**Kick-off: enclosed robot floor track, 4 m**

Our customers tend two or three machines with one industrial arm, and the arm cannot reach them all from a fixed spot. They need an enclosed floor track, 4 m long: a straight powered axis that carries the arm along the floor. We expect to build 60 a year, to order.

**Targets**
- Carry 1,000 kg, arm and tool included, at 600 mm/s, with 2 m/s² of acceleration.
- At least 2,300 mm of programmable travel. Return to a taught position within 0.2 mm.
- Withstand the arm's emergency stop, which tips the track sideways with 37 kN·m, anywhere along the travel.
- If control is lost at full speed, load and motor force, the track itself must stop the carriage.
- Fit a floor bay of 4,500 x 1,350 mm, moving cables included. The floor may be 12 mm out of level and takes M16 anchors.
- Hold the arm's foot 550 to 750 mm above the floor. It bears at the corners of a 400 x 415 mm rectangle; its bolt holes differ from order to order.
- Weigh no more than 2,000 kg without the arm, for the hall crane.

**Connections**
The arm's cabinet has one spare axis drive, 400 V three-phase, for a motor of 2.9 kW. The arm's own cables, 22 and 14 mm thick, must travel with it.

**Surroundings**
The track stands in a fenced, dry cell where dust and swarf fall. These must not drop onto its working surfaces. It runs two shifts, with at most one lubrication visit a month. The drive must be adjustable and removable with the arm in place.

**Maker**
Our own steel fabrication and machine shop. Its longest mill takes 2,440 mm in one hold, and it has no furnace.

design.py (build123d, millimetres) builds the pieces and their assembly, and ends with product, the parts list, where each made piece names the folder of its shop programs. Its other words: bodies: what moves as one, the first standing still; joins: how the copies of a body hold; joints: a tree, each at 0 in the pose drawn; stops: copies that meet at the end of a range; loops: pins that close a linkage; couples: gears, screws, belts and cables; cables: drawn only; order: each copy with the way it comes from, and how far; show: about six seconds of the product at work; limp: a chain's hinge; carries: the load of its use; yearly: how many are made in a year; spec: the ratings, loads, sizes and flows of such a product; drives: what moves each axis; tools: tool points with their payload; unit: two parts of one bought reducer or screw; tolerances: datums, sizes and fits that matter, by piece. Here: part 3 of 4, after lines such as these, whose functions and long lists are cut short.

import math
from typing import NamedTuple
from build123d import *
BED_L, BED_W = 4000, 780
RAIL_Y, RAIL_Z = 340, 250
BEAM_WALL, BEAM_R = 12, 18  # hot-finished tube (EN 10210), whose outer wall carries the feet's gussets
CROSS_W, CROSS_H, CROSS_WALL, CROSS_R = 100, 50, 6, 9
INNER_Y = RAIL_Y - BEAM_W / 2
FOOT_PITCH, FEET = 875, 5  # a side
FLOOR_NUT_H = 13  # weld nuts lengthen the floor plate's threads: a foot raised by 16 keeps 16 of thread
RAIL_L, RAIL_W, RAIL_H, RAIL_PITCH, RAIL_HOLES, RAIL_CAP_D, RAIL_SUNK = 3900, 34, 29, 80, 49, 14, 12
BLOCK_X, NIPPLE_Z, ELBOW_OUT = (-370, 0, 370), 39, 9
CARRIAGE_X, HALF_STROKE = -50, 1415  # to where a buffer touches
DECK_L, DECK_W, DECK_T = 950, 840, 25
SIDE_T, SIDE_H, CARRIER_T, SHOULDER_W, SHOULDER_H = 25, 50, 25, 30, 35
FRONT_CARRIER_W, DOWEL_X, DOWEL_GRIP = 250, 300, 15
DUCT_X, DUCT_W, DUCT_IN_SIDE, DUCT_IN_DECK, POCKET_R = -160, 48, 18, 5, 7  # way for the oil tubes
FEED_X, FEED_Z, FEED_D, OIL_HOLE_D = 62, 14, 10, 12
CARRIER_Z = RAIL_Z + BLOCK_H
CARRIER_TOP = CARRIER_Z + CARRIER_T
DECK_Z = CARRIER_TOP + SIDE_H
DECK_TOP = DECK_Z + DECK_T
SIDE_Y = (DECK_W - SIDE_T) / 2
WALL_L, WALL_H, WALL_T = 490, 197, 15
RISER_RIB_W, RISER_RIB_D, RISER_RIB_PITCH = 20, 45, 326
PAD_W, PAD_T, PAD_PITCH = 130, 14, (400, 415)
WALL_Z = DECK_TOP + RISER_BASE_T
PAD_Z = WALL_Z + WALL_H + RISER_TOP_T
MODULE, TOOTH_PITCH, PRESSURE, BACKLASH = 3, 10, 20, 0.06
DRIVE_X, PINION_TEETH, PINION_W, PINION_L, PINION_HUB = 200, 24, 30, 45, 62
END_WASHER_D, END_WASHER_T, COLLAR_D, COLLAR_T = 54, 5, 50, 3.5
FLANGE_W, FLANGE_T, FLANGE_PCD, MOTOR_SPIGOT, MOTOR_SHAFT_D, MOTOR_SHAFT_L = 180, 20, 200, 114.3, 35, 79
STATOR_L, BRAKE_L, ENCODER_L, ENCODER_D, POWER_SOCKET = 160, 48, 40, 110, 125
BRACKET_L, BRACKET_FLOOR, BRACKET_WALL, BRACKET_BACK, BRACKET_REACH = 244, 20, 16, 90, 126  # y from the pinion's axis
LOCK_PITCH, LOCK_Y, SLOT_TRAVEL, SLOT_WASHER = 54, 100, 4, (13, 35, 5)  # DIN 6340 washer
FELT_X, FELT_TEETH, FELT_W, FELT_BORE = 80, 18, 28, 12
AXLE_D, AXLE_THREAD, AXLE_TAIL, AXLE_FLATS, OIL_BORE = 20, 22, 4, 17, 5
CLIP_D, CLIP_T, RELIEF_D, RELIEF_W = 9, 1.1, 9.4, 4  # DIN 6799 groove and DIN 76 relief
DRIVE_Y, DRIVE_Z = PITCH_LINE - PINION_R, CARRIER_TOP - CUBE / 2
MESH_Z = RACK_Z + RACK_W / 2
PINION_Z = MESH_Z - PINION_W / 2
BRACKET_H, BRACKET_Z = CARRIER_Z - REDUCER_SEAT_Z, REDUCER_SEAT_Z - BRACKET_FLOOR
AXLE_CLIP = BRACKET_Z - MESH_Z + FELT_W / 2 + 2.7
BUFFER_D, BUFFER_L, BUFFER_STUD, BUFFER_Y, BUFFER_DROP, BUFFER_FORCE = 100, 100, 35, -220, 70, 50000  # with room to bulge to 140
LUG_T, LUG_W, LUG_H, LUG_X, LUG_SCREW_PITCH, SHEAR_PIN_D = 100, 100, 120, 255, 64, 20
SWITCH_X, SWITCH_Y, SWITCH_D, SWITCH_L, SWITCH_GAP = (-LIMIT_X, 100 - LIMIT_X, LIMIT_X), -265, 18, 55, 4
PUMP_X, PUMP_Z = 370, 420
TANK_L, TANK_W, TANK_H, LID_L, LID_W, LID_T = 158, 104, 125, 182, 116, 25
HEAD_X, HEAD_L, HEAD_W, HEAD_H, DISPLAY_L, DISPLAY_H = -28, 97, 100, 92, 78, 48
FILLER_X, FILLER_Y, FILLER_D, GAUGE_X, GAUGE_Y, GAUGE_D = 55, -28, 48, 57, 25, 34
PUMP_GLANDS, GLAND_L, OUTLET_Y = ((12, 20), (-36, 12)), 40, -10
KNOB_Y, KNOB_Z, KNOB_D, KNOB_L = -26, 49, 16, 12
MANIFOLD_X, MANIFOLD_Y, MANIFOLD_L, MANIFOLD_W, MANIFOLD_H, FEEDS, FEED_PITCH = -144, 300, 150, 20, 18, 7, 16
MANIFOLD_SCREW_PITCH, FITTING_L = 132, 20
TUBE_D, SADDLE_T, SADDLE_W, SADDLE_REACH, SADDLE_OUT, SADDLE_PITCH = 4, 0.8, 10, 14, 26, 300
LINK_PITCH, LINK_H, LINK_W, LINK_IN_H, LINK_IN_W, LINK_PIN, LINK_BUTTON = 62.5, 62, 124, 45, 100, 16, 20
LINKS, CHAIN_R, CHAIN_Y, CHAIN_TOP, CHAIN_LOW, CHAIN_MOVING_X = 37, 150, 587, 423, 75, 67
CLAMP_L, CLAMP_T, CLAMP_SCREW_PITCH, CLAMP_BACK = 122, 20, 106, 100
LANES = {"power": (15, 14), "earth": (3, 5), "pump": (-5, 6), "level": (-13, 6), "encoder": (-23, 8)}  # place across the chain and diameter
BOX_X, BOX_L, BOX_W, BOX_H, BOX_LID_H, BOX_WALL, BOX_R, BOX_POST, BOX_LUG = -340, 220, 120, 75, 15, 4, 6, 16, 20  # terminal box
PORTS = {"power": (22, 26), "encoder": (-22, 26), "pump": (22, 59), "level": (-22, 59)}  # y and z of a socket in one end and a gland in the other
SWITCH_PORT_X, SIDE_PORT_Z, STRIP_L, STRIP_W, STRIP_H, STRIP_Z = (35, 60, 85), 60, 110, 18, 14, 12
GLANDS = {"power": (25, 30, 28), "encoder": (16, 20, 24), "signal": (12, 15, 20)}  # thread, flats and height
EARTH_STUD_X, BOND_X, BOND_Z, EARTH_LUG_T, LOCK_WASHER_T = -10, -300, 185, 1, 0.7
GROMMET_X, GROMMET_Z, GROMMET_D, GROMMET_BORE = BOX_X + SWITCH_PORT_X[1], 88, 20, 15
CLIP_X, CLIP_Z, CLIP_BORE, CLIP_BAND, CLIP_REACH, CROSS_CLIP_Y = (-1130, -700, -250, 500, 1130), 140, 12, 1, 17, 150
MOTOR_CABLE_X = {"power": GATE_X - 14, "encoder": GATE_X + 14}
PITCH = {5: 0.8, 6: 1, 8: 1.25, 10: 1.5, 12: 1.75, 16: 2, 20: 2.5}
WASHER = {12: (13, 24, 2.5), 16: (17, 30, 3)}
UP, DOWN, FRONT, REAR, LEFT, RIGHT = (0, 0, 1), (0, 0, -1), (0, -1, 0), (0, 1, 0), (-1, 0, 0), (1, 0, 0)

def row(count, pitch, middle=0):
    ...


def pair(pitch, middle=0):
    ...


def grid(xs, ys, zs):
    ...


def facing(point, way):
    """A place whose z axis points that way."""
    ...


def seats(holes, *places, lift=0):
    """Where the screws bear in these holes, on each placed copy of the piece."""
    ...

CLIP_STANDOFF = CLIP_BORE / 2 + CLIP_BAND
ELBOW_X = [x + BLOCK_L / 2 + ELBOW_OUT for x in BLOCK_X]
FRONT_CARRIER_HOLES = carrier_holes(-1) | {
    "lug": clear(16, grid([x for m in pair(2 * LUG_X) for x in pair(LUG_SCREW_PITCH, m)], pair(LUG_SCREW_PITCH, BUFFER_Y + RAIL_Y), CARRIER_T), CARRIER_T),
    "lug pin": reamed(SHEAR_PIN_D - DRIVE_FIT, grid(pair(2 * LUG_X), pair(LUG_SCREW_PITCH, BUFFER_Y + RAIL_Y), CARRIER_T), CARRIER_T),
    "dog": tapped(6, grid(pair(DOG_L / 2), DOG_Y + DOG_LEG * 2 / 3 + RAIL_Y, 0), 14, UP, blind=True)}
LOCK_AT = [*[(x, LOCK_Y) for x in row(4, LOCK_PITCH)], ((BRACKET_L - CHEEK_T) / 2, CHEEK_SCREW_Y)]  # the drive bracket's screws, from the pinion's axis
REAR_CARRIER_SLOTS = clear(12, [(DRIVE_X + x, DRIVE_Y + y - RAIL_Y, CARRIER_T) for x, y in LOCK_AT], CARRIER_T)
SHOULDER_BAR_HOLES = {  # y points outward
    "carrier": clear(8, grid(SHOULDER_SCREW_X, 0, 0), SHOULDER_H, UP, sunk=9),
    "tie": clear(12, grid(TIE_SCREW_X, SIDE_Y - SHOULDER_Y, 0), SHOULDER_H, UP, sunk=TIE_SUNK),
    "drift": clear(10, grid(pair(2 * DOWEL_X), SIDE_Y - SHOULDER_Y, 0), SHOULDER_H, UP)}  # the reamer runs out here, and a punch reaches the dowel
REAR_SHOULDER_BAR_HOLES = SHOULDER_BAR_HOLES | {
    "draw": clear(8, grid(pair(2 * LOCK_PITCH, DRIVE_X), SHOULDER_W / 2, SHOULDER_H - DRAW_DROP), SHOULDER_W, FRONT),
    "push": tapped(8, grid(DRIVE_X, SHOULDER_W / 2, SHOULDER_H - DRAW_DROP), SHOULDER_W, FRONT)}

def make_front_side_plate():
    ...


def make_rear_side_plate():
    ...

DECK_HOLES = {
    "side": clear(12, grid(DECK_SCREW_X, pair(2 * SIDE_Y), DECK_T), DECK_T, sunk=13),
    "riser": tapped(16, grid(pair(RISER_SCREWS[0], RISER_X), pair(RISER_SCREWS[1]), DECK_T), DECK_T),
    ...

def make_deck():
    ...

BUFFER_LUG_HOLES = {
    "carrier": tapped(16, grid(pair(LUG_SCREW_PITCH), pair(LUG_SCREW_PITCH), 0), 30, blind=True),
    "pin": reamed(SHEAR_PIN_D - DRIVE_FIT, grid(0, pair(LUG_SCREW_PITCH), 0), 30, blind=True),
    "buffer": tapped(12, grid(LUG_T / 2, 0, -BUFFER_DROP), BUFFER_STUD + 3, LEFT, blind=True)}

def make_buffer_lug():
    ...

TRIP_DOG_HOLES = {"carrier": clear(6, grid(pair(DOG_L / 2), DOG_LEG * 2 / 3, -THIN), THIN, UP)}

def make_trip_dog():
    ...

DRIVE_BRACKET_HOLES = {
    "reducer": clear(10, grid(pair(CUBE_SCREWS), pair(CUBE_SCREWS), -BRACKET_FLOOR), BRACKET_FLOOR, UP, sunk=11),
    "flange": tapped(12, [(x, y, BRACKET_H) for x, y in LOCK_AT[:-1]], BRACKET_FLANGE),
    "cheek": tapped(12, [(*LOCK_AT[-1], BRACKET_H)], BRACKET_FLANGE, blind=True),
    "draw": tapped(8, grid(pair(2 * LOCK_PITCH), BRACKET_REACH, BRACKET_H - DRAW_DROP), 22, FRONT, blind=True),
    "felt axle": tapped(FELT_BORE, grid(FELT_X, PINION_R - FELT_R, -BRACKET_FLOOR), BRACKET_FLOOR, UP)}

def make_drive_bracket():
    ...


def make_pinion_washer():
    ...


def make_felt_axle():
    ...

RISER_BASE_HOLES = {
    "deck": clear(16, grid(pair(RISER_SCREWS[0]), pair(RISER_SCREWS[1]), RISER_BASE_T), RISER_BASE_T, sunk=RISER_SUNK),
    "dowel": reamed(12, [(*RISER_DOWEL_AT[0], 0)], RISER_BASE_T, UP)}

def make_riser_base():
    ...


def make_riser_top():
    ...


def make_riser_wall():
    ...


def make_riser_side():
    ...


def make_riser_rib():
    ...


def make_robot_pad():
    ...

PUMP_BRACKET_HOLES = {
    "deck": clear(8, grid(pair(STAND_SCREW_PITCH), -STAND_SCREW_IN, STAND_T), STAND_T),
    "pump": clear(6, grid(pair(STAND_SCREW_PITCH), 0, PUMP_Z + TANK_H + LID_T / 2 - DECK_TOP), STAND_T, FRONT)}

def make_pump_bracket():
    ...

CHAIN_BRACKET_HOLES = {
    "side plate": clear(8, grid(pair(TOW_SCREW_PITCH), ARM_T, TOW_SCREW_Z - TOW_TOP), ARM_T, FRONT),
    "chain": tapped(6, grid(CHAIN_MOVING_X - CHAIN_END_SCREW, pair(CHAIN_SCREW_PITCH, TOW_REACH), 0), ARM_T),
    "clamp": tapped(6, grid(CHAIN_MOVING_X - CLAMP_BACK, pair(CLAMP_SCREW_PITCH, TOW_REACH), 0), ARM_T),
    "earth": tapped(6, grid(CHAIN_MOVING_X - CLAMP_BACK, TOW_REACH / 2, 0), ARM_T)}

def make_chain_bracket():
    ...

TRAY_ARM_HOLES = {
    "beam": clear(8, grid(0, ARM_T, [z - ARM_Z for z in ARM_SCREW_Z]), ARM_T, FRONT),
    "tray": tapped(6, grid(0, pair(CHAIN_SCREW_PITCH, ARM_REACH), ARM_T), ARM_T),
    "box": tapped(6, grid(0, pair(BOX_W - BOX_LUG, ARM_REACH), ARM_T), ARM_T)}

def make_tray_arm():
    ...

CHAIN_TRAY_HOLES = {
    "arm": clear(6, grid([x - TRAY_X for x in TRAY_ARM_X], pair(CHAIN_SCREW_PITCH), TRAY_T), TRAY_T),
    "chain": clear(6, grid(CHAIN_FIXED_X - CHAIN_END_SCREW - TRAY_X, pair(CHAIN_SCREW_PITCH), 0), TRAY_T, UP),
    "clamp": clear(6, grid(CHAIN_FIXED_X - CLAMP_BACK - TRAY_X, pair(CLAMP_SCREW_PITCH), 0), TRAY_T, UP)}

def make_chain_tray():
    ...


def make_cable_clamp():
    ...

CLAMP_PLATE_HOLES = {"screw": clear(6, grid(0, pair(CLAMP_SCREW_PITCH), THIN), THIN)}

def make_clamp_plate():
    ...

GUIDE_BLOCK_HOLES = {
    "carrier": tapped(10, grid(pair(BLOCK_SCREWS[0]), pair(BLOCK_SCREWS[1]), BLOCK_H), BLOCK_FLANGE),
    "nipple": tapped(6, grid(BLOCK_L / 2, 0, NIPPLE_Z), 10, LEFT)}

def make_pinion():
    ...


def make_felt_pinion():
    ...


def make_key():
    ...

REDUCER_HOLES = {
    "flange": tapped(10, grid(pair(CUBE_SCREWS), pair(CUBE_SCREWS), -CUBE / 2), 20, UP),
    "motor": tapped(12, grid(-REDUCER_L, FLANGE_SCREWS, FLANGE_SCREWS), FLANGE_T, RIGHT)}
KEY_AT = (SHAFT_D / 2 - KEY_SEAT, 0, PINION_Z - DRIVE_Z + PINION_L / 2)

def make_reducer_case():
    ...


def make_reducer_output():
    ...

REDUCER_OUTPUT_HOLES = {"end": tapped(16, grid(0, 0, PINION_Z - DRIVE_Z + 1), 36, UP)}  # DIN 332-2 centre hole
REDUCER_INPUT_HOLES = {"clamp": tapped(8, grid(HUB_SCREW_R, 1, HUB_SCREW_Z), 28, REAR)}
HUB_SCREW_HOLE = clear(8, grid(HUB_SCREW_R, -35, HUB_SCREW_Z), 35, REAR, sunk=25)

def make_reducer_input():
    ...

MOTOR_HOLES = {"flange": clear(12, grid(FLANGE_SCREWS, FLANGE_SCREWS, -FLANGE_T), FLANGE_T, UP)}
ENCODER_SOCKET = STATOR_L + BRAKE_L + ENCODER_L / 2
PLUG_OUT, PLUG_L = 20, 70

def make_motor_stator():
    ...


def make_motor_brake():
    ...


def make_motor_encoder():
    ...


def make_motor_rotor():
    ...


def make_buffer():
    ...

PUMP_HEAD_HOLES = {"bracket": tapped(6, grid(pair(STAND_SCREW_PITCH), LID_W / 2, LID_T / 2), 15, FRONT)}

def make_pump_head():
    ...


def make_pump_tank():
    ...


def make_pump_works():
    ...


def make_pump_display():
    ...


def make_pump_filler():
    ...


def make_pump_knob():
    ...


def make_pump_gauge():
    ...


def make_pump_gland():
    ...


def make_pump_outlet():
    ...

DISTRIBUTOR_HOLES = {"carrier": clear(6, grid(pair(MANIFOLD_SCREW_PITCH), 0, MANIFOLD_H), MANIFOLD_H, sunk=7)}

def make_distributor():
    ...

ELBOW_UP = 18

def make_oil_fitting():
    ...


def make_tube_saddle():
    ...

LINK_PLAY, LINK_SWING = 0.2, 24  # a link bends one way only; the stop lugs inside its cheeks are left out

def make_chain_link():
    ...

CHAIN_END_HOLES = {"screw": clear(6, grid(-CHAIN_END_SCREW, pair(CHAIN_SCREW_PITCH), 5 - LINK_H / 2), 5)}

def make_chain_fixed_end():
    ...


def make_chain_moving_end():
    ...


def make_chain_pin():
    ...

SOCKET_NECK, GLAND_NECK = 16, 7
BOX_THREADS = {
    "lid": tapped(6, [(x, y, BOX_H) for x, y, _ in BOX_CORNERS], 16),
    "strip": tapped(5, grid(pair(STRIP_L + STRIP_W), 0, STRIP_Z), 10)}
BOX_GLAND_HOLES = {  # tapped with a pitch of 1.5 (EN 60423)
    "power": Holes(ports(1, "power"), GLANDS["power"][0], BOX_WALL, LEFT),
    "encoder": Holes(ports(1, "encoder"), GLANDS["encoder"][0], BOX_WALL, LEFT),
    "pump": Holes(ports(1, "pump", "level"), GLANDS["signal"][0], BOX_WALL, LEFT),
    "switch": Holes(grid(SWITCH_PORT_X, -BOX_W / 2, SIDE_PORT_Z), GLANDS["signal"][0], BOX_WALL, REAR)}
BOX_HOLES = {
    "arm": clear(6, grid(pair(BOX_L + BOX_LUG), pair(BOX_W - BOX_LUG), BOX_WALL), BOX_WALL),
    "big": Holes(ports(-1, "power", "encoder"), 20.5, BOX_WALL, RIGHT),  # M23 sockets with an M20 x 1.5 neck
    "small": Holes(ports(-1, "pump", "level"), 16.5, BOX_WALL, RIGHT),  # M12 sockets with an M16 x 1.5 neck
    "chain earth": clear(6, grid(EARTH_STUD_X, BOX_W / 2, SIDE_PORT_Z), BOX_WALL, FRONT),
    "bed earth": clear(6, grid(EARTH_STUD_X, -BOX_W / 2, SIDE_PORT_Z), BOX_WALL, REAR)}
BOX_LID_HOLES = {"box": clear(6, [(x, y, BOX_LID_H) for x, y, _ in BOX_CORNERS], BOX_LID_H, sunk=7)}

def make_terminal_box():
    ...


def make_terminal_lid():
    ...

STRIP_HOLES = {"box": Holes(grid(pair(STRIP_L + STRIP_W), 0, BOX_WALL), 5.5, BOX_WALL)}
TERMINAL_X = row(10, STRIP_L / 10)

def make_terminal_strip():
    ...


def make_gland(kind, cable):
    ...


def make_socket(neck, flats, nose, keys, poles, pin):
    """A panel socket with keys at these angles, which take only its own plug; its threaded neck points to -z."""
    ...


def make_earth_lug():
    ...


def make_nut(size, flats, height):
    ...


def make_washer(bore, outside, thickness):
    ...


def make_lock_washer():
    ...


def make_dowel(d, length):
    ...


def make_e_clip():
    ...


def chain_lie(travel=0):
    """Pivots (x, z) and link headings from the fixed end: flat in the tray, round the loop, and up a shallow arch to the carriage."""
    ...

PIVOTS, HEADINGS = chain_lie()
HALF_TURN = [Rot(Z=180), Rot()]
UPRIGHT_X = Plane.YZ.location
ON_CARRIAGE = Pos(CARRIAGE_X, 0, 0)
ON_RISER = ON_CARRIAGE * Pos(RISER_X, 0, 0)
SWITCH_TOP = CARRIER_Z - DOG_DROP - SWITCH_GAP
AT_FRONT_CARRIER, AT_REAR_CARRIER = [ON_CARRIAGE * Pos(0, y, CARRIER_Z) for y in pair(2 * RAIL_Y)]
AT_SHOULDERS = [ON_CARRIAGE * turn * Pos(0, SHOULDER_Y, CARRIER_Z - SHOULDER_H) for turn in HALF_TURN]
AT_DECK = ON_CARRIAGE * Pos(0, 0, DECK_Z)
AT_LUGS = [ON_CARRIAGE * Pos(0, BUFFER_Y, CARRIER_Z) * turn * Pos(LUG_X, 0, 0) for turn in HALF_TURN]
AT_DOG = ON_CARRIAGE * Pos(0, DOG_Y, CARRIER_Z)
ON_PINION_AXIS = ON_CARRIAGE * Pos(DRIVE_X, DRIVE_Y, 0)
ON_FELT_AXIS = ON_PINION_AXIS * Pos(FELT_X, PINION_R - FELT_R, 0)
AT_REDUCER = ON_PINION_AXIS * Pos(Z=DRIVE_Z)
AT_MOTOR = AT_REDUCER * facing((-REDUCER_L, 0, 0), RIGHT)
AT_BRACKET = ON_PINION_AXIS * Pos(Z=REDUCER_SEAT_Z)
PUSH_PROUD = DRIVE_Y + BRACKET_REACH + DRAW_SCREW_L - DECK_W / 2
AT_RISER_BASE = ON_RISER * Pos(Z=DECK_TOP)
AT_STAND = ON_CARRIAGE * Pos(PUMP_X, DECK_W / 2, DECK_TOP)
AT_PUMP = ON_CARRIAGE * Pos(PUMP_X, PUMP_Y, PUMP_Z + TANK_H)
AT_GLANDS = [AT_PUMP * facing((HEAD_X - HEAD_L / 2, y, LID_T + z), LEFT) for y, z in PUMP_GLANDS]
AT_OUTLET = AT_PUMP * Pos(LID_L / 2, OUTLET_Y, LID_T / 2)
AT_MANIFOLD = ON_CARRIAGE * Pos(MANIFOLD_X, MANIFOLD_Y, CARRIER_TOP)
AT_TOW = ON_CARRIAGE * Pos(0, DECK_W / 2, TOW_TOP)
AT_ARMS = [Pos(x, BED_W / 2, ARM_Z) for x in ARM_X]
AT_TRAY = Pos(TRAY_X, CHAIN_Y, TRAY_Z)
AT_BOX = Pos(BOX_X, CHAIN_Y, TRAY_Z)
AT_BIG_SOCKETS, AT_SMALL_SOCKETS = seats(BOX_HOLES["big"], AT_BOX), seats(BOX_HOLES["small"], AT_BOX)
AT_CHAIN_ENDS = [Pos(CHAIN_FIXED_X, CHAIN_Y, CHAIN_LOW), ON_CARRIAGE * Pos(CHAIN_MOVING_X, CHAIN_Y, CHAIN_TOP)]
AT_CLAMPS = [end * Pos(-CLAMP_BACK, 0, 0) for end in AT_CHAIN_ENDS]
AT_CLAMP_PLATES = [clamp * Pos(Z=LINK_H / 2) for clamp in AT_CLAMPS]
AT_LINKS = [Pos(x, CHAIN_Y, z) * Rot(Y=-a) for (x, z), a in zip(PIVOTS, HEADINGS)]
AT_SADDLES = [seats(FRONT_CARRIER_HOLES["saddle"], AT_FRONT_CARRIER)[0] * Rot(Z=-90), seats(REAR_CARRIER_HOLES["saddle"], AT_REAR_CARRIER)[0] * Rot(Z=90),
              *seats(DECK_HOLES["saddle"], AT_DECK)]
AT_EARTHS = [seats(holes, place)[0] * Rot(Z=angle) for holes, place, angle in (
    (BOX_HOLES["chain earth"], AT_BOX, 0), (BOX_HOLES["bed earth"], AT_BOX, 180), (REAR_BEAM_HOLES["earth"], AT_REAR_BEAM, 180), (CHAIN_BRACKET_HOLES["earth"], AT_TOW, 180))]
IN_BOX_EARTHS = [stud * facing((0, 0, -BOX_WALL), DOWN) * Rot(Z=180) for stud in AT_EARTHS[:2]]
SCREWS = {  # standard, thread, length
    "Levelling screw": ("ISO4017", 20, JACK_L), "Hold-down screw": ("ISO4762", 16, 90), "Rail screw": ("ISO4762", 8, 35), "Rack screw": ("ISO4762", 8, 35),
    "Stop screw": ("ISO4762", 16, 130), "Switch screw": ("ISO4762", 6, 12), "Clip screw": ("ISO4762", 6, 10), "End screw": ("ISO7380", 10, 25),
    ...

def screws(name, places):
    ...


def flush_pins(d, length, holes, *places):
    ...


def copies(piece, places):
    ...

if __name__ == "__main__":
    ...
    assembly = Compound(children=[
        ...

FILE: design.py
        *screws("Shoulder screw", seats(SHOULDER_BAR_HOLES["carrier"], *AT_SHOULDERS)),  # Shoulder screw
        *flush_pins(10, DECK_TOP - CARRIER_Z, DECK_HOLES["side dowel"], AT_DECK),  # Side dowel
        ON_CARRIAGE * Pos(0, -SIDE_Y, CARRIER_TOP) * make_front_side_plate(),  # Front side plate-1
        ON_CARRIAGE * Pos(0, SIDE_Y, CARRIER_TOP) * make_rear_side_plate(),  # Rear side plate-1
        AT_DECK * make_deck(),  # Deck-1
        *screws("Deck screw", seats(DECK_HOLES["side"], AT_DECK)),  # Deck screw
        *screws("Tie screw", seats(SHOULDER_BAR_HOLES["tie"], *AT_SHOULDERS)),  # Tie screw
        *copies(make_buffer_lug(), AT_LUGS),  # Buffer lug
        *screws("Lug screw", seats(FRONT_CARRIER_HOLES["lug"], AT_FRONT_CARRIER)),  # Lug screw
        *flush_pins(SHEAR_PIN_D, 2 * CARRIER_T, FRONT_CARRIER_HOLES["lug pin"], AT_FRONT_CARRIER),  # Lug pin
        *copies(make_buffer(), seats(BUFFER_LUG_HOLES["buffer"], *AT_LUGS)),  # Buffer
        AT_DOG * make_trip_dog(),  # Trip dog-1
        *screws("Dog screw", seats(TRIP_DOG_HOLES["carrier"], AT_DOG)),  # Dog screw
        AT_BRACKET * make_drive_bracket(),  # Drive bracket-1
        *copies(make_washer(*SLOT_WASHER), seats(REAR_CARRIER_SLOTS, AT_REAR_CARRIER)),  # Bracket washer
        *screws("Bracket screw", seats(REAR_CARRIER_SLOTS, AT_REAR_CARRIER, lift=SLOT_WASHER[2])),  # Bracket screw
        *screws("Draw screw", seats(REAR_SHOULDER_BAR_HOLES["draw"], AT_SHOULDERS[1])),  # Draw screw
        *screws("Push screw", seats(REAR_SHOULDER_BAR_HOLES["push"], AT_SHOULDERS[1], lift=PUSH_PROUD)),  # Push screw
        *copies(make_nut(8, 13, 4), seats(REAR_SHOULDER_BAR_HOLES["push"], AT_SHOULDERS[1])),  # Push nut
        AT_REDUCER * make_reducer_case(),  # Reducer case-1
        AT_REDUCER * make_reducer_output(),  # Reducer output-1
        AT_MOTOR * make_reducer_input(),  # Reducer input-1
        *screws("Hub screw", seats(HUB_SCREW_HOLE, AT_MOTOR)),  # Hub screw
        *screws("Reducer screw", seats(DRIVE_BRACKET_HOLES["reducer"], AT_BRACKET)),  # Reducer screw
        AT_MOTOR * make_motor_stator(),  # Motor stator-1
        AT_MOTOR * make_motor_rotor(),  # Motor rotor-1
        AT_MOTOR * Pos(Z=-STATOR_L) * make_motor_brake(),  # Motor brake-1
        AT_MOTOR * Pos(Z=-STATOR_L - BRAKE_L) * make_motor_encoder(),  # Motor encoder-1
        *screws("Motor screw", seats(MOTOR_HOLES["flange"], AT_MOTOR)),  # Motor screw
        AT_REDUCER * Pos(*KEY_AT) * make_key(),  # Key-1
        ON_PINION_AXIS * Pos(Z=PINION_Z) * make_pinion(),  # Pinion-1
        ON_PINION_AXIS * facing((0, 0, PINION_Z), DOWN) * make_pinion_washer(),  # Pinion washer-1
        *screws("Pinion screw", [ON_PINION_AXIS * facing((0, 0, PINION_Z - END_WASHER_T), DOWN)]),  # Pinion screw
        ON_FELT_AXIS * Pos(Z=BRACKET_Z) * make_felt_axle(),  # Felt axle-1
        ON_FELT_AXIS * Pos(Z=BRACKET_Z + AXLE_THREAD) * make_oil_fitting(),  # Oil fitting-1
        ON_FELT_AXIS * Pos(Z=MESH_Z - FELT_W / 2) * make_felt_pinion(),  # Felt pinion-1
        ON_FELT_AXIS * Pos(Z=BRACKET_Z - AXLE_CLIP) * make_washer(*WASHER[12]),  # Axle washer-1

        ON_FELT_AXIS * Pos(Z=BRACKET_Z - AXLE_CLIP - CLIP_T) * make_e_clip(),  # Axle clip-1
        AT_MANIFOLD * make_distributor(),  # Distributor-1
        *screws("Distributor screw", seats(DISTRIBUTOR_HOLES["carrier"], AT_MANIFOLD)),  # Distributor screw
        *copies(make_tube_saddle(), AT_SADDLES),  # Tube saddle
        *screws("Saddle screw", [saddle * Pos(Z=SADDLE_T) for saddle in AT_SADDLES]),  # Saddle screw
        AT_RISER_BASE * make_riser_base(),  # Riser base-1
        *copies(make_riser_wall(), [ON_RISER * Rot(Z=a) * Pos(WALL_L / 2 - WALL_T, 0, WALL_Z) * UPRIGHT_X for a in (-90, 90)]),  # Riser wall
        *copies(make_riser_side(), [ON_RISER * turn * Pos(WALL_L / 2 - WALL_T, 0, WALL_Z) * UPRIGHT_X for turn in HALF_TURN]),  # Riser side
        *copies(make_riser_rib(), [ON_RISER * Rot(Z=a) * Pos(x, (WALL_L + RISER_RIB_D) / 2, WALL_Z) for a in (180, 0, 90, -90) for x in pair(RISER_RIB_PITCH)]),  # Riser rib
        ON_RISER * Pos(Z=WALL_Z + WALL_H) * make_riser_top(),  # Riser top-1
        *copies(make_robot_pad(), [ON_RISER * Pos(*p) for p in grid(pair(PAD_PITCH[0]), pair(PAD_PITCH[1]), PAD_Z)]),  # Robot pad
        *copies(make_dowel(12, 2 * DOWEL_GRIP), seats(DECK_HOLES["riser dowel"], AT_DECK, lift=-DOWEL_GRIP)),  # Riser dowel
        *screws("Riser screw", seats(RISER_BASE_HOLES["deck"], AT_RISER_BASE)),  # Riser screw
        AT_STAND * make_pump_bracket(),  # Pump bracket-1
        *screws("Pump bracket screw", seats(PUMP_BRACKET_HOLES["deck"], AT_STAND)),  # Pump bracket screw
        AT_PUMP * make_pump_head(),  # Pump head-1
        AT_PUMP * Pos(Z=-TANK_H) * make_pump_tank(),  # Pump tank-1
        AT_PUMP * make_pump_works(),  # Pump works-1
        AT_PUMP * facing((HEAD_X, -HEAD_W / 2 - 4, LID_T + 38), FRONT) * make_pump_display(),  # Pump display-1
        AT_PUMP * Pos(FILLER_X, FILLER_Y, LID_T) * make_pump_filler(),  # Pump filler-1
        AT_PUMP * Pos(GAUGE_X, GAUGE_Y, LID_T) * make_pump_gauge(),  # Pump gauge-1
        AT_PUMP * facing((HEAD_X - HEAD_L / 2, KNOB_Y, LID_T + KNOB_Z), LEFT) * make_pump_knob(),  # Pump knob-1
        *copies(make_pump_gland(), AT_GLANDS),  # Pump gland
        AT_OUTLET * make_pump_outlet(),  # Pump outlet-1
        *screws("Pump screw", seats(PUMP_BRACKET_HOLES["pump"], AT_STAND)),  # Pump screw
        AT_TOW * make_chain_bracket(),  # Chain bracket-1
        *screws("Chain bracket screw", seats(CHAIN_BRACKET_HOLES["side plate"], AT_TOW)),  # Chain bracket screw
        *copies(make_tray_arm(), AT_ARMS),  # Tray arm
        *screws("Arm screw", seats(TRAY_ARM_HOLES["beam"], *AT_ARMS)),  # Arm screw
        AT_TRAY * make_chain_tray(),  # Chain tray-1
        *screws("Tray screw", seats(CHAIN_TRAY_HOLES["arm"], AT_TRAY)),  # Tray screw
        AT_CHAIN_ENDS[0] * make_chain_fixed_end(),  # Chain fixed end-1
        AT_CHAIN_ENDS[1] * make_chain_moving_end(),  # Chain moving end-1
        *copies(make_chain_link(), AT_LINKS),  # Chain link
        *copies(make_chain_pin(), [facing((x, CHAIN_Y + way[1] * LINK_W / 2, z), way) for x, z in PIVOTS for way in (FRONT, REAR)]),  # Chain pin
        *screws("Chain screw", seats(CHAIN_END_HOLES["screw"], *AT_CHAIN_ENDS)),  # Chain screw
        *copies(make_cable_clamp(), [clamp * Rot(Y=a) for a in (180, 0) for clamp in AT_CLAMPS]),  # Cable clamp
        *copies(make_clamp_plate(), AT_CLAMP_PLATES),  # Clamp plate
        *screws("Clamp screw", seats(CLAMP_PLATE_HOLES["screw"], *AT_CLAMP_PLATES)),  # Clamp screw
        AT_BOX * make_terminal_box(),  # Terminal box-1
        AT_BOX * Pos(Z=BOX_H) * make_terminal_lid(),  # Terminal lid-1
        *screws("Lid screw", seats(BOX_LID_HOLES["box"], AT_BOX * Pos(Z=BOX_H))),  # Lid screw
        AT_BOX * Pos(Z=STRIP_Z) * make_terminal_strip(),  # Terminal strip-1
        *screws("Strip screw", seats(STRIP_HOLES["box"], AT_BOX * Pos(Z=STRIP_Z))),  # Strip screw
        *screws("Box screw", seats(BOX_HOLES["arm"], AT_BOX)),  # Box screw
        *copies(make_nut(6, 10, 5.2), [seat for use in ("chain", "clamp") for seat in seats(CHAIN_TRAY_HOLES[use], AT_TRAY)]),  # Tray nut
        AT_BIG_SOCKETS[0] * make_socket(20, 27, 23, keys=(0,), poles=8, pin=2),  # Motor socket-1
        AT_BIG_SOCKETS[1] * make_socket(20, 27, 23, keys=(20, 140, 260), poles=17, pin=1),  # Encoder socket-1
        *copies(make_nut(20, 26, 5), seats(BOX_HOLES["big"], AT_BOX, lift=-BOX_WALL - 5)),  # Motor socket nut
        AT_SMALL_SOCKETS[0] * make_socket(16, 20, 12, keys=(45, 225), poles=4, pin=1.5),  # Pump socket-1
        AT_SMALL_SOCKETS[1] * make_socket(16, 20, 12, keys=(0,), poles=8, pin=0.8),  # Signal socket-1
        *copies(make_nut(16, 20, 4), seats(BOX_HOLES["small"], AT_BOX, lift=-BOX_WALL - 4)),  # Signal socket nut
        *copies(make_gland("power", "power"), seats(BOX_GLAND_HOLES["power"], AT_BOX)),  # Power gland
        *copies(make_gland("encoder", "encoder"), seats(BOX_GLAND_HOLES["encoder"], AT_BOX)),  # Encoder gland
        *copies(make_gland("signal", "pump"), seats(BOX_GLAND_HOLES["pump"], AT_BOX) + seats(BOX_GLAND_HOLES["switch"], AT_BOX)),  # Signal gland
        *copies(make_earth_lug(), AT_EARTHS + IN_BOX_EARTHS[:1]),  # Earth lug
        *copies(make_lock_washer(), [lug * Pos(Z=EARTH_LUG_T) for lug in AT_EARTHS]),  # Lock washer
        *screws("Earth screw", [lug * Pos(Z=EARTH_LUG_T + LOCK_WASHER_T) for lug in AT_EARTHS]),  # Earth screw
        *copies(make_nut(6, 10, 5.2), [IN_BOX_EARTHS[0] * Pos(Z=EARTH_LUG_T), IN_BOX_EARTHS[1]]),  # Earth nut
    ])


# ---------------------------------------------------------------- product
def one(name):
    return [f"{name}-1"]


def each(name, last, first=1):
    return [f"{name}-{k}" for k in range(first, last + 1)]


def made(names, material, finish):
    return {name: {"folder": name.lower().replace(" ", "_"), "material": material, "finish": finish} for name in names}


def female(table, pitch=None):
    return [{"male": False, "d": h.d, "pitch": pitch or PITCH[h.d], "from": p, "to": tuple(Vector(p) + Vector(h.along) * h.depth)} for h in table.values() for p in h.at]


def thread(male, d, pitch, to):
    return [{"male": male, "d": d, "pitch": pitch, "from": (0, 0, 0), "to": to}]


def put(names, way=UP, travel=150):
    return {"put": names, "from": way, "travel": travel}


def group(name, first, *steps):
    return {"group": name, "steps": [{"put": first}, *steps]}


def spot(place, x=0, y=0, z=0):
    return tuple((place * Pos(x, y, z)).position)


def riding(x, y, z, way):
    """A cable's point on the carriage."""
    return ["carriage", (CARRIAGE_X + x, y, z), way]


def through_chain(name):
    """A cable's points from the fixed clamp, link by link, to the moving clamp."""
    y = LANES[name][0]
    links = [[f"link {k}", spot(link, LINK_PITCH / 2, y), tuple(link.x_axis.direction)] for k, link in enumerate(AT_LINKS, 1)]
    return [*[["bed", spot(AT_CLAMPS[0], x, y), RIGHT] for x in (-CLAMP_T, CLAMP_T)], *links, *[["carriage", spot(AT_CLAMPS[1], x, y), LEFT] for x in (CLAMP_T, -CLAMP_T)]]


def in_box(x, y, z, way):
    return ["bed", spot(AT_BOX, x, y, z), way]


def at_socket(name):
    return in_box(SOCKET_NECK - BOX_L / 2, *PORTS[name], RIGHT)


def at_terminal(k, way=UP):
    return in_box(TERMINAL_X[k], 0, STRIP_Z + STRIP_H, way)


def out_of_box(name):
    """A cable's points through its gland, along the tray and through the chain."""
    return [*[in_box(BOX_L / 2 + x, *PORTS[name], RIGHT) for x in (-2 * GLAND_NECK, 40)], *through_chain(name)]


def motor_cable(name, plug):
    x, z = MOTOR_CABLE_X[name], CARRIER_TOP + CLIP_BAND + LANES[name][1] / 2
    return {"d": LANES[name][1], "finish": "black rubber", "through": [
        at_socket(name), *out_of_box(name), riding(x + 170, CHAIN_Y + LANES[name][0], CHAIN_TOP - 30, (-1, 0, -0.35)),
        riding(x, DECK_W / 2 + 10, z, FRONT), riding(x, RAIL_Y - 40, z, FRONT), riding(x, DRIVE_Y + 20, z - 25, (0, -1, -0.5)),
        riding(x + 45, *plug[1:], RIGHT), ["carriage", plug, RIGHT]]}


def pump_cable(name, start, gland, reach, *points):
    return {"d": LANES[name][1], "finish": "black rubber", "through": [
        start, *out_of_box(name), riding(-reach, CHAIN_Y - 85, CHAIN_TOP + 20, (0, -1, 0.2)), *points, ["carriage", spot(gland, z=GLAND_L), RIGHT]]}


def switch_cable(x, terminal, port, across, up):
    """From its terminal through its gland and the rear beam, along the middle cross member and the front beam, to a switch; across and up give its place in the bundle."""
    way, z, y = (LEFT if x < 0 else RIGHT), GROMMET_Z + up, CLIP_STANDOFF - INNER_Y + across
    clips = sorted((c for c in CLIP_X if c * x > 0), key=abs)
    return {"d": 5, "finish": "black rubber", "through": [
        at_terminal(terminal), *[in_box(port, y - BOX_W / 2, SIDE_PORT_Z, FRONT) for y in (GLAND_NECK + 3, -25)],
        *[["bed", (GROMMET_X + across, v, z), FRONT] for v in (BED_W / 2 + 10, INNER_Y - 10)],
        *[["bed", (v, CROSS_CLIP_Y + 70 + across, z), RIGHT] for v in (GROMMET_X + 60, -CROSS_W / 2 - 60)],
        *[["bed", (across - CROSS_W / 2 - CLIP_STANDOFF, v, z), FRONT] for v in (CROSS_CLIP_Y + 10, -CROSS_CLIP_Y - 10)],
        ["bed", (across - CROSS_W / 2 - CLIP_STANDOFF, -CROSS_CLIP_Y - 80, CLIP_Z - CLIP_REACH + up), FRONT],
        ["bed", (55 * way[0] - CROSS_W / 2, y, CLIP_Z - CLIP_REACH + up), way],
        *[["bed", (c + way[0] * s, y, CLIP_Z - CLIP_REACH + up), way] for c in clips for s in (-10, 10)],
        ["bed", (x - way[0] * 90, y, SWITCH_TOP - SWITCH_L - 25), way], ["bed", (x - way[0] * 30, SWITCH_Y, SWITCH_TOP - SWITCH_L - 30), way],
        ["bed", (x, SWITCH_Y, SWITCH_TOP - SWITCH_L), UP]]}


OIL_Z = CARRIER_TOP + MANIFOLD_H / 2
TUBE_Y, TUBE_Z = RAIL_Y + SADDLE_OUT + SADDLE_REACH, CARRIER_TOP + TUBE_D / 2
FEED_AT = row(FEEDS, FEED_PITCH, MANIFOLD_X)


def oil_tube(feed, *points):
    return {"d": TUBE_D, "finish": "#8a6238 plastic", "through": [riding(FEED_AT[feed], MANIFOLD_Y + MANIFOLD_W / 2 + FITTING_L, OIL_Z, REAR), *points]}


def into_block(block, side, way):
    x, y = ELBOW_X[block], side * RAIL_Y
    return [riding(x - 16 * way[0], y - 16 * way[1], CARRIER_TOP + 13, way), riding(x, y, CARRIER_TOP - 3, DOWN), riding(x, y, RAIL_Z + NIPPLE_Z + ELBOW_UP, DOWN)]


def over_cover(feed):
    """Round the cover's rear lip, along the groove in the deck, and round the front lip."""
    x, y, top = FEED_AT[feed], BED_W / 2 - 2, DECK_Z + DUCT_IN_DECK - TUBE_D / 2
    radius = (top - OIL_Z) / 2
    return [riding(x, y, OIL_Z, REAR), riding(x, y + radius, top - radius, UP), riding(x, y, top, FRONT),
            *[riding(DUCT_X + (x - DUCT_X) * TUBE_D / FEED_PITCH, side * (SADDLE_PITCH + SADDLE_W), top, FRONT) for side in (1, -1)],
            riding(x, -y, top, FRONT), riding(x, -y - radius, top - radius, DOWN), riding(x, -y, OIL_Z, REAR)]


def bends(headings):
    return [b - a for a, b in zip(headings, [*headings[1:], 180])]


def run(start, end, speed=600):
    count = math.ceil(abs(end - start) / (LINK_PITCH / 2))
    stations = [start + (end - start) * k / count for k in range(1, count + 1)]
    return [{"move": {"travel": x, **{f"link {k}": now - drawn for k, (now, drawn) in enumerate(zip(bends(chain_lie(x)[1]), bends(HEADINGS)), 1)}},
             "seconds": abs(end - start) / count / speed, "steady": True} for x in stations]


S235, WHITE, ORANGE, BRIGHT, BLACK, ZINC = "mild steel S235", "#e9e6dc paint", "#ee4420 paint", "#6e7272 steel", "blackened steel", "zinc steel"
REDUCER = "right-angle planetary reducer, size 140, 10:1, 450 N m, keyed output 40"
MOTOR = "AC servo motor 400 V 2.9 kW, 18.6 N m, 1500 rpm, flange 180, with 24 V brake of 30 N m and absolute encoder"
PUMP = "automatic oil lubricator 2 l, 24 V 30 W, with timer, gauge and level switch"
CHAIN = "drag chain 45 x 100, R150, pitch 62.5, with end brackets"
RACK_SET = "helical rack set, module 3, ground, quality 6: three racks 29 x 29 x 1000 and one of 500, pinion of 24 teeth, felt pinion of 18"
TERMINAL_BOX = "die-cast aluminium terminal box 220 x 120 x 90 with lugs and sealed lid, IP66, drilled and tapped to order"
TRAVEL = (-HALF_STROKE - CARRIAGE_X, HALF_STROKE - CARRIAGE_X)
SIDES = ("Front", "Rear")
BEAMS = ["Front beam-1", "Rear beam-1"]
WALLS = each("Riser wall", 2) + each("Riser side", 2)
REDUCER_PARTS = ["Reducer case-1", "Reducer output-1", "Reducer input-1"]
MOTOR_PARTS = ["Motor stator-1", "Motor brake-1", "Motor encoder-1", "Motor rotor-1"]
PUMP_PARTS = ["Pump head-1", "Pump tank-1", "Pump works-1", "Pump display-1", "Pump filler-1", "Pump gauge-1", "Pump knob-1", "Pump outlet-1", *each("Pump gland", 2)]
CHAIN_PINS = each("Chain pin", 2 * LINKS + 2)

product = {
    "name": "Enclosed robot floor track, 4 m",
    "yearly": 60,
    "pieces": {
        **made(["Front beam", "Rear beam"], "steel S355", WHITE),  # about 190 MPa at the gusset tips in an emergency stop
        **made(["Cross member", "Long rail seat", "Short rail seat", "Left rack seat", "Right rack seat", "Beam cap", "Stop pad",
                "Foot plate", "Gusset", "End plate", "End post", "Spine", "Spine post", "Post foot", "Cover rib", "Cover batten", "Tray arm"], S235, WHITE),
        **made(["Middle cover", "End cover", "Chain tray"], "steel DC01", WHITE),
        **made(["Front carrier", "Rear carrier", "Shoulder bar", "Rear shoulder bar", "Front side plate", "Rear side plate", "Deck"], S235, BRIGHT),
        **made(["Floor plate"], S235, BLACK),
        **made(["Drive bracket"], "ductile iron", "dark grey paint"),
        **made(["Pinion washer"], "alloy steel 42CrMo4", BLACK),  # from quenched and tempered stock
        **made(["Stop block", "Buffer lug", "Felt axle"], "steel C45", BLACK),
        **made(["Switch bracket", "Trip dog", "Pump bracket", "Chain bracket", "Clamp plate"], S235, ZINC),
        **made(["Riser base", "Riser wall", "Riser side", "Riser rib", "Riser top", "Robot pad"], S235, ORANGE),
        **made(["Cable clamp"], "PA12", "black plastic"),
        **{name: {"bought": f"{standard} M{size}x{length}", "finish": ZINC if name == "Cover screw" else BLACK} for name, (standard, size, length) in SCREWS.items()},
        "Levelling nut": {"bought": "ISO4032 M20", "finish": BLACK},
        "Hold-down washer": {"bought": "ISO7089 M16", "finish": BLACK},
        "Floor nut": {"bought": "hexagon weld nut DIN 929 M16", "material": "cold-heading steel C10C", "finish": BLACK, "threads": thread(False, 16, PITCH[16], (0, 0, FLOOR_NUT_H))},
        "Bracket washer": {"bought": "hardened thick washer DIN 6340, 13 x 35 x 5", "material": "steel C45", "finish": BLACK},
        "Axle washer": {"bought": "ISO7089 M12"},
        "Axle clip": {"bought": "DIN6799 9"},
        "Push nut": {"bought": "ISO4035 M8"},
        "Tray nut": {"bought": "ISO4032 M6"},
        "Earth nut": {"bought": "ISO4032 M6"},
        "Lock washer": {"bought": "toothed lock washer DIN 6797 A 6.4", "finish": ZINC, "grams": 0.3},
        "Stop pin": {"bought": "ISO2338 20x120"},
        "Lug pin": {"bought": "ISO2338 20x50"},
        "Rack dowel": {"bought": "ISO2338 8x40"},
        "Side dowel": {"bought": "ISO2338 10x100"},
        "Riser dowel": {"bought": "ISO2338 12x30"},
        "Key": {"bought": "parallel key DIN 6885 A 12x8x40", "material": "steel C45", "finish": "steel"},
        "Guide rail": {"bought": "profile guide rail HGR35, 3900 long, hardened and ground", "material": "bearing steel 100Cr6", "finish": "steel", "grams": 24600},
        "Guide block": {"bought": "flanged ball guide block HGW35CC, preloaded, sealed", "material": "bearing steel 100Cr6", "finish": "steel", "grams": 1560, "threads": female(GUIDE_BLOCK_HOLES)},
        "Rail cap": {"bought": "rail hole cap C8", "material": "acetal (POM)", "finish": "#2f4a3a plastic"},
        "Rack": {"bought": RACK_SET, "material": "steel C45", "finish": "steel", "grams": 5600},
        "Short rack": {"bought": RACK_SET, "material": "steel C45", "finish": "steel", "grams": 2800},
        "Pinion": {"bought": RACK_SET, "material": "case-hardening steel 16MnCr5", "finish": "steel"},
        "Felt pinion": {"bought": RACK_SET, "material": "felt", "finish": "#d8d0b8 felt", "grams": 30},
        "Reducer case": {"bought": REDUCER, "finish": "#3b4a63 paint", "grams": 15500, "threads": female(REDUCER_HOLES)},
        "Reducer output": {"bought": REDUCER, "finish": "steel", "grams": 3200, "threads": female(REDUCER_OUTPUT_HOLES)},
        "Reducer input": {"bought": REDUCER, "finish": "steel", "grams": 2400, "threads": female(REDUCER_INPUT_HOLES)},
        "Motor stator": {"bought": MOTOR, "finish": "black paint", "grams": 10500},
        "Motor rotor": {"bought": MOTOR, "finish": "steel", "grams": 5000},
        "Motor brake": {"bought": MOTOR, "finish": "black paint", "grams": 3500},
        "Motor encoder": {"bought": MOTOR, "finish": "dark grey plastic", "grams": 500},
        "Buffer": {"bought": "polyurethane buffer 100 x 100, 1400 J, 50 kN, 75 stroke, with M12 stud", "material": "TPU", "finish": "#c99a2e plastic", "grams": 750,
                   "threads": thread(True, 12, PITCH[12], (0, 0, -BUFFER_STUD))},
        "Switch": {"bought": "inductive proximity switch M18, flush, 24 V, PNP, normally closed, 8 mm range", "finish": "nickel", "grams": 60, "threads": thread(True, SWITCH_D, 1, (0, 0, -SWITCH_L))},
        "Switch nut": {"bought": "sensor lock nut M18x1", "material": "brass C360", "finish": "nickel", "threads": thread(False, SWITCH_D, 1, (0, 0, 4))},
        "Pump head": {"bought": PUMP, "finish": "#e2ae12 plastic", "grams": 1500, "threads": female(PUMP_HEAD_HOLES)},
        "Pump tank": {"bought": PUMP, "finish": "clear", "grams": 280},
        "Pump works": {"bought": PUMP, "finish": "aluminium", "grams": 600},
        "Pump display": {"bought": PUMP, "finish": "black plastic", "grams": 30},
        "Pump filler": {"bought": PUMP, "finish": "#ee8a12 plastic", "grams": 15},
        "Pump gauge": {"bought": PUMP, "finish": "steel", "grams": 60},
        "Pump knob": {"bought": PUMP, "finish": "black plastic", "grams": 5},
        "Pump gland": {"bought": PUMP, "finish": "black plastic", "grams": 8},
        "Pump outlet": {"bought": PUMP, "finish": "brass", "grams": 25},
        "Distributor": {"bought": "metering oil distributor, 7 outlets for 4 mm tube", "finish": "brass", "grams": 480},
        "Oil elbow": {"bought": "swivel elbow M6 for 4 mm tube", "finish": "brass", "grams": 14, "threads": thread(True, 6, 1, (-6, 0, 0))},
        "Oil fitting": {"bought": "straight fitting M6 for 4 mm tube", "finish": "brass", "grams": 10, "threads": thread(True, 6, 1, (0, 0, -6))},
        "Chain link": {"bought": CHAIN, "material": "PA6-GF30", "finish": "black plastic"},
        "Chain fixed end": {"bought": CHAIN, "material": "PA6-GF30", "finish": "black plastic"},
        "Chain moving end": {"bought": CHAIN, "material": "PA6-GF30", "finish": "black plastic"},
        "Chain pin": {"bought": CHAIN, "material": "acetal (POM)", "finish": "#dcd23c plastic"},
        "Terminal box": {"bought": TERMINAL_BOX, "material": "aluminium A380", "finish": "grey paint",
                         "threads": female(BOX_THREADS) + female(BOX_GLAND_HOLES, pitch=1.5)},
        "Terminal lid": {"bought": TERMINAL_BOX, "material": "aluminium A380", "finish": "grey paint"},
        "Terminal strip": {"bought": "spring terminal strip, 10 ways of 4 x 1.5 mm2, with fixing flanges", "material": "PA6 V0", "finish": "grey plastic"},
        **{f"{kind.capitalize()} gland": {"bought": f"cable gland M{neck}x1.5 with strain relief, IP68", "material": "brass C360", "finish": "nickel",
                                          "threads": thread(True, neck, 1.5, (0, 0, -GLAND_NECK))} for kind, (neck, _, _) in GLANDS.items()},
        "Motor socket": {"bought": "M23 power panel socket, 8 poles, 630 V 30 A, neck M20x1.5", "finish": "nickel", "grams": 70, "threads": thread(True, 20, 1.5, (0, 0, -SOCKET_NECK))},
        "Encoder socket": {"bought": "M23 signal panel socket, 17 poles, screened, signal-coded, neck M20x1.5", "finish": "nickel", "grams": 60, "threads": thread(True, 20, 1.5, (0, 0, -SOCKET_NECK))},
        "Motor socket nut": {"bought": "lock nut M20x1.5", "material": "brass C360", "finish": "nickel", "threads": thread(False, 20, 1.5, (0, 0, 5))},
        "Pump socket": {"bought": "M12 panel socket, T-coded, 4 poles, 63 V 12 A, neck M16x1.5", "finish": "nickel", "grams": 25, "threads": thread(True, 16, 1.5, (0, 0, -SOCKET_NECK))},
        "Signal socket": {"bought": "M12 panel socket, A-coded, 8 poles, 30 V 2 A, neck M16x1.5", "finish": "nickel", "grams": 25, "threads": thread(True, 16, 1.5, (0, 0, -SOCKET_NECK))},
        "Signal socket nut": {"bought": "lock nut M16x1.5", "material": "brass C360", "finish": "nickel", "threads": thread(False, 16, 1.5, (0, 0, 4))},
        "Cable clip": {"bought": "P-clip 12 for M6", "material": "galvanised steel DX51D", "finish": ZINC},
        "Power clip": {"bought": "P-clip 14 for M6", "material": "galvanised steel DX51D", "finish": ZINC},
        "Signal clip": {"bought": "P-clip 8 for M6", "material": "galvanised steel DX51D", "finish": ZINC},
        "Tube saddle": {"bought": "saddle for three 4 mm oil tubes, M5", "material": "galvanised steel DX51D", "finish": ZINC},
        "Earth lug": {"bought": "ring terminal M6, 6 mm2", "material": "copper", "finish": "copper"},
        "Grommet": {"bought": f"grommet 20 x 15 for {BEAM_WALL} mm wall", "material": "rubber NBR", "finish": "black rubber"},
    },
    "bodies": {
        "bed": ["Front beam-1"],
        "carriage": [
            "Deck-1", "Front carrier-1", "Rear carrier-1", "Front side plate-1", "Rear side plate-1", *each("Deck screw", 10), *each("Tie screw", 16), *each("Side dowel", 4),
            *each("Guide block", 6), *each("Oil elbow", 6), *each("Block screw", 24), "Shoulder bar-1", "Rear shoulder bar-1", *each("Shoulder screw", 8),
            *each("Buffer lug", 2), *each("Lug screw", 8), *each("Lug pin", 4), *each("Buffer", 2), "Trip dog-1", *each("Dog screw", 2),
            "Drive bracket-1", *each("Bracket washer", len(LOCK_AT)), *each("Bracket screw", len(LOCK_AT)), *each("Draw screw", 2), "Push screw-1", "Push nut-1",
            "Reducer case-1", *each("Reducer screw", 4), *MOTOR_PARTS[:3], *each("Motor screw", 4),
            "Felt axle-1", "Axle washer-1", "Axle clip-1", "Oil fitting-1",
            "Distributor-1", *each("Distributor screw", 2), "Power clip-1", "Signal clip-1", *each("Clip screw", 9, 8), *each("Tube saddle", 5), *each("Saddle screw", 5),
            "Riser base-1", *WALLS, *each("Riser rib", 8), "Riser top-1", *each("Robot pad", 4), *each("Riser dowel", 2), *each("Riser screw", 4),
            "Pump bracket-1", *each("Pump bracket screw", 2), *PUMP_PARTS, *each("Pump screw", 2),
            "Chain bracket-1", *each("Chain bracket screw", 2), "Chain moving end-1", *CHAIN_PINS[-2:], *each("Chain screw", 4, 3),
            "Cable clamp-2", "Cable clamp-4", "Clamp plate-2", *each("Clamp screw", 4, 3), "Earth lug-4", "Lock washer-4", "Earth screw-4"],
        "pinion": ["Reducer output-1", "Key-1", "Pinion-1", "Pinion washer-1", "Pinion screw-1"],
        "rotor": ["Motor rotor-1", "Reducer input-1", "Hub screw-1"],
        "felt pinion": ["Felt pinion-1"],
        **{f"link {k}": [f"Chain link-{k}", *each("Chain pin", 2 * k, 2 * k - 1)] for k in range(1, LINKS + 1)},
    },
    "joins": [  # MAG fillet and flare welds, whose beads are left out
        *[[member, side, "weld"] for member in each("Cross member", FEET) for side in BEAMS],
        *[[a, b, "weld"] for long, short, side in zip(each("Long rail seat", 2), each("Short rail seat", 2), BEAMS) for a, b in ((long, side), (short, side), (long, short))],
        *[["Left rack seat-1", piece, "weld"] for piece in ("Rear beam-1", *each("Cross member", 3, 2), "Right rack seat-1")],
        *[["Right rack seat-1", piece, "weld"] for piece in ("Rear beam-1", *each("Cross member", FEET, 3))],
        *[[pad, "Front beam-1", "weld"] for pad in each("Stop pad", 2)],
        *[[cap, BEAMS[k // 2], "weld"] for k, cap in enumerate(each("Beam cap", 4))],
        *[[foot, BEAMS[k // FEET], "weld"] for k, foot in enumerate(each("Foot plate", 2 * FEET))],
        *[[gusset, other, "weld"] for k, gusset in enumerate(each("Gusset", 4 * FEET)) for other in (BEAMS[k // (2 * FEET)], f"Foot plate-{k // 2 + 1}")],
        *[[post, f"End plate-{k // 2 + 1}", "weld"] for k, post in enumerate(each("End post", 4))],
        *[[piece, "Spine-1", "weld"] for piece in each("Spine post", FEET) + each("Cover rib", 4) + each("Cover batten", 4)],
        *[[foot, post, "weld"] for foot, post in zip(each("Post foot", FEET), each("Spine post", FEET))],
        *[[piece, plate, "weld"] for piece in WALLS + each("Riser rib", 8) for plate in ("Riser base-1", "Riser top-1")],
        *[[side, wall, "weld"] for side in WALLS[2:] for wall in WALLS[:2]],
        *[[rib, WALLS[k // 2], "weld"] for k, rib in enumerate(each("Riser rib", 8))],
        *[[pad, "Riser top-1", "weld"] for pad in each("Robot pad", 4)],
        *[[nut, f"Floor plate-{k // 2 + 1}", "weld"] for k, nut in enumerate(each("Floor nut", 4 * FEET))],
        *[[cap, f"Guide rail-{k // RAIL_HOLES + 1}", "press"] for k, cap in enumerate(each("Rail cap", 2 * RAIL_HOLES))],
        # the rack seats are reamed through the racks' own holes, once they are screwed down against the shoulder
        *[[pin, "Left rack seat-1", "press"] for pin in each("Rack dowel", 5)], *[[pin, "Right rack seat-1", "press"] for pin in each("Rack dowel", 8, 6)],
        # these pins' holes are reamed through the screwed-up stack from its open side; each piece's programs list its share
        *[[pin, piece, "press"] for k, pin in enumerate(each("Side dowel", 4)) for piece in ("Deck-1", f"{SIDES[k % 2]} side plate-1", f"{SIDES[k % 2]} carrier-1")],
        *[[pin, piece, "press"] for k, pin in enumerate(each("Lug pin", 4)) for piece in ("Front carrier-1", f"Buffer lug-{k // 2 + 1}")],
        *[[pin, f"{piece}-{k // 2 + 1}", "press"] for k, pin in enumerate(each("Stop pin", 4)) for piece in ("Stop block", "Stop pad")],
        *[[pin, "Deck-1", "press"] for pin in each("Riser dowel", 2)],
        ["Reducer output-1", "Pinion-1", "press"],  # shrunk on at 160 C
        ["Reducer input-1", "Motor rotor-1", "clamp"],  # the reducer's clamp hub
    ],
    # each lug is screwed to the carrier, and their pin holes are drilled from the solid and reamed through both; lug and seat stay a numbered pair
    "tolerances": {"together": [["Front carrier", "Buffer lug"]]},
    "joints": [
        {"name": "travel", "type": "slide", "on": "bed", "moves": "carriage", "at": (CARRIAGE_X, RAIL_Y, RAIL_Z + RAIL_H / 2), "axis": RIGHT, "range": TRAVEL},
        {"name": "pinion", "type": "hinge", "on": "carriage", "moves": "pinion", "at": spot(AT_REDUCER), "axis": UP},
        {"name": "rotor", "type": "hinge", "on": "carriage", "moves": "rotor", "at": spot(AT_MOTOR), "axis": RIGHT},
        {"name": "felt pinion", "type": "hinge", "on": "carriage", "moves": "felt pinion", "at": spot(ON_FELT_AXIS, z=MESH_Z), "axis": UP},
        *[{"name": f"link {k}", "type": "hinge", "on": f"link {k + 1}" if k < LINKS else "carriage", "moves": f"link {k}", "at": spot(link, LINK_PITCH), "axis": REAR,
           "range": (-LINK_SWING - bend, LINK_SWING - bend), "limp": True} for k, (link, bend) in enumerate(zip(AT_LINKS, bends(HEADINGS)), 1)],
    ],
    "loops": [{"between": ["link 1", "bed"], "at": spot(AT_CHAIN_ENDS[0]), "axis": REAR}],
    # the range runs from buffer to buffer, 2,830; the limit switches leave 2,580 of it, and programs use 2,560
    "stops": [{"joint": "travel", "at": at, "between": [f"Buffer-{k}", f"Stop block-{k}"]} for k, at in enumerate(TRAVEL, 1)],

    "couples": [  # rack and pinions run open inside the bed: the fence of the robot's cell is their guard
        {"follows": "pinion", "drive": "travel", "ratio": 360 / (PINION_TEETH * TOOTH_PITCH), "between": ["Pinion-1", "Rack-2"], "unit": True},
        {"follows": "felt pinion", "drive": "travel", "ratio": 360 / (FELT_TEETH * TOOTH_PITCH), "between": ["Felt pinion-1", "Rack-2"], "unit": True},
        {"follows": "rotor", "drive": "pinion", "ratio": 10, "between": ["Reducer input-1", "Reducer output-1"], "unit": True},
    ],
    # 18.6 N m (45 at peak) x 10 x 0.94 on a pitch radius of 38.2; 1,500 rpm give 600 mm/s; with full payload, 2 m/s2 takes 4.3 kN and 4 m/s2 8.3 kN
    "drives": [{"joint": "travel", "by": ["Motor stator-1", "Motor rotor-1"], "rated": 4570, "peak": 11000, "speed": 600, "brake": True}],
    "tools": [{"on": "Riser top-1", "at": spot(ON_RISER, z=PAD_Z + PAD_T), "payload_kg": 1000}],
    "carries": [{"on": each("Robot pad", 4), "newtons": 9810}],
    # All rails come from the robot's cabinet, which has their protection (a 20 A breaker, 2 A fuses on 24 V), and whose two-channel stop circuit
    # cuts the drive's torque and drops the brake:
    #   400 V three-phase from the axis drive, 12 A (28 A peak), and 24 V 1 A from its brake output: Motor socket-1, 14 mm cable (4 x 2.5 + 2 x 1 mm2), motor and brake
    #   5 V 0.3 A and data from the drive's encoder input: Encoder socket-1, 8 mm screened cable, encoder
    #   24 V 1.5 A from a cabinet output: Pump socket-1, 6 mm cable, pump
    #   24 V 0.2 A sensor supply and four inputs: Signal socket-1, terminal strip; 5 mm three-core cables to left limit, home and right limit, 6 mm cable to the oil level switch
    #   each of the four sockets takes only its own plug, and all cores end inside the terminal box
    #   protective earth: by Motor socket-1 to the motor and the terminal box; from its two studs, 6 mm2 bonds to carriage and bed;
    #   covers, spine, end plates and tray are bonded through their screws, whose seats are masked from the coat
    "cables": [
        motor_cable("power", spot(AT_MOTOR, 0, 2 - FLANGE_W / 2 - PLUG_OUT, -POWER_SOCKET - PLUG_L)),
        motor_cable("encoder", spot(AT_MOTOR, 0, -ENCODER_D / 2 - PLUG_OUT, -ENCODER_SOCKET - PLUG_L)),
        pump_cable("pump", at_socket("pump"), AT_GLANDS[0], 110, riding(-40, DECK_W / 2 + 10, CHAIN_TOP + 60, (1, -0.2, 0.3))),
        pump_cable("level", at_terminal(9), AT_GLANDS[1], 95, riding(-30, DECK_W / 2 + 20, CHAIN_TOP + 5, (1, -0.2, -0.2)),
                   riding(120, DECK_W / 2 - 10, DECK_TOP + 8, RIGHT), riding(195, DECK_W / 2 - 60, DECK_TOP + 100, (0.3, -0.5, 1))),
        {"d": 6, "finish": "black rubber", "through": [at_socket("level"), at_terminal(1, DOWN)]},
        {"d": 3, "finish": "#7fae2a plastic", "through": [
            in_box(SOCKET_NECK - BOX_L / 2, PORTS["power"][0], PORTS["power"][1] + 8.5, (1, 0.5, 0.5)), ["bed", spot(IN_BOX_EARTHS[0], 20, 0, 3.5), RIGHT]]},
        {"d": LANES["earth"][1], "finish": "#7fae2a plastic", "through": [
            ["bed", spot(AT_EARTHS[0], 20, 0, 3.5), RIGHT], in_box(BOX_L / 2 + 40, BOX_W / 2 + 3.5, SIDE_PORT_Z, RIGHT),
            ["bed", spot(AT_CLAMPS[0], -250, LANES["earth"][0] + 2, 16), RIGHT], *through_chain("earth"),
            ["carriage", spot(AT_EARTHS[3], 75, -45, 10), FRONT], ["carriage", spot(AT_EARTHS[3], 20, 0, 3.5), RIGHT]]},
        {"d": LANES["earth"][1], "finish": "#7fae2a plastic", "through": [
            ["bed", spot(AT_EARTHS[1], 20, 0, 3.5), LEFT], ["bed", (BOND_X - 100, BED_W / 2 + 65, BOND_Z - 40), (0, -1, 0.6)],
            ["bed", spot(AT_EARTHS[2], 20, 0, 3.5), RIGHT]]},
        *[switch_cable(x, terminal, port, *place) for x, terminal, port, place in zip(SWITCH_X, (4, 6, 8), SWITCH_PORT_X, ((-2.7, -2), (0, 3), (2.7, -2)))],
        # oil: pump to distributor, then to the six guide blocks and the felt pinion
        {"d": 6, "finish": "#8a6238 plastic", "through": [
            ["carriage", spot(AT_OUTLET, 14, 0, -20), DOWN], ["carriage", spot(AT_OUTLET, 14, 0, -110), DOWN], riding(DECK_L / 2 - 10, DECK_W / 2 - 20, DECK_TOP + 8, REAR),
            riding(PUMP_X + 40, DECK_W / 2 + 35, DECK_Z, (-1, 0, -0.5)), riding(FEED_X + 40, DECK_W / 2 + 35, CARRIER_TOP + FEED_Z, LEFT),
            riding(FEED_X, DECK_W / 2 + 2, CARRIER_TOP + FEED_Z, FRONT), riding(FEED_X, DECK_W / 2 - SIDE_T, CARRIER_TOP + FEED_Z, FRONT),
            riding(FEED_X - 50, RAIL_Y, CARRIER_TOP + FEED_Z, (-1, -1, 0)), riding(MANIFOLD_X + MANIFOLD_L / 2 + FITTING_L, MANIFOLD_Y, OIL_Z, LEFT)]},
        oil_tube(0, riding(FEED_AT[0] - 22, RAIL_Y + 12, OIL_Z, LEFT), *into_block(0, 1, LEFT)),
        oil_tube(1, *over_cover(1), riding(FEED_AT[1] - 48, -RAIL_Y, OIL_Z, LEFT), *into_block(0, -1, LEFT)),
        oil_tube(2, *over_cover(2), riding(FEED_AT[2] + 48, -RAIL_Y, OIL_Z, RIGHT), *into_block(1, -1, RIGHT)),
        oil_tube(3, *over_cover(3), riding(FEED_AT[3] + 28, -RAIL_Y - 20, OIL_Z - 4, RIGHT),
                 riding(-SADDLE_W, -TUBE_Y, TUBE_Z, RIGHT), riding(BLOCK_X[2] - 30, -TUBE_Y, TUBE_Z, RIGHT), *into_block(2, -1, RIGHT)),
        oil_tube(4, riding(FEED_AT[4] + 55, TUBE_Y + TUBE_D, TUBE_Z, RIGHT), riding(BLOCK_X[2] - 30, TUBE_Y + TUBE_D, TUBE_Z, RIGHT), *into_block(2, 1, RIGHT)),
        oil_tube(5, riding(FEED_AT[5] + 48, TUBE_Y, TUBE_Z, RIGHT), riding(DRIVE_X + FELT_X, TUBE_Y, TUBE_Z, RIGHT),
                 *[riding(DRIVE_X + BRACKET_L / 2, y, TUBE_Z, FRONT) for y in (RAIL_Y, DRIVE_Y + LOCK_Y)], ["carriage", spot(ON_FELT_AXIS, 0, 25, TUBE_Z), FRONT],
                 *[["carriage", spot(ON_FELT_AXIS, z=z), DOWN] for z in (CARRIER_Z, BRACKET_Z + AXLE_THREAD + FITTING_L)]),
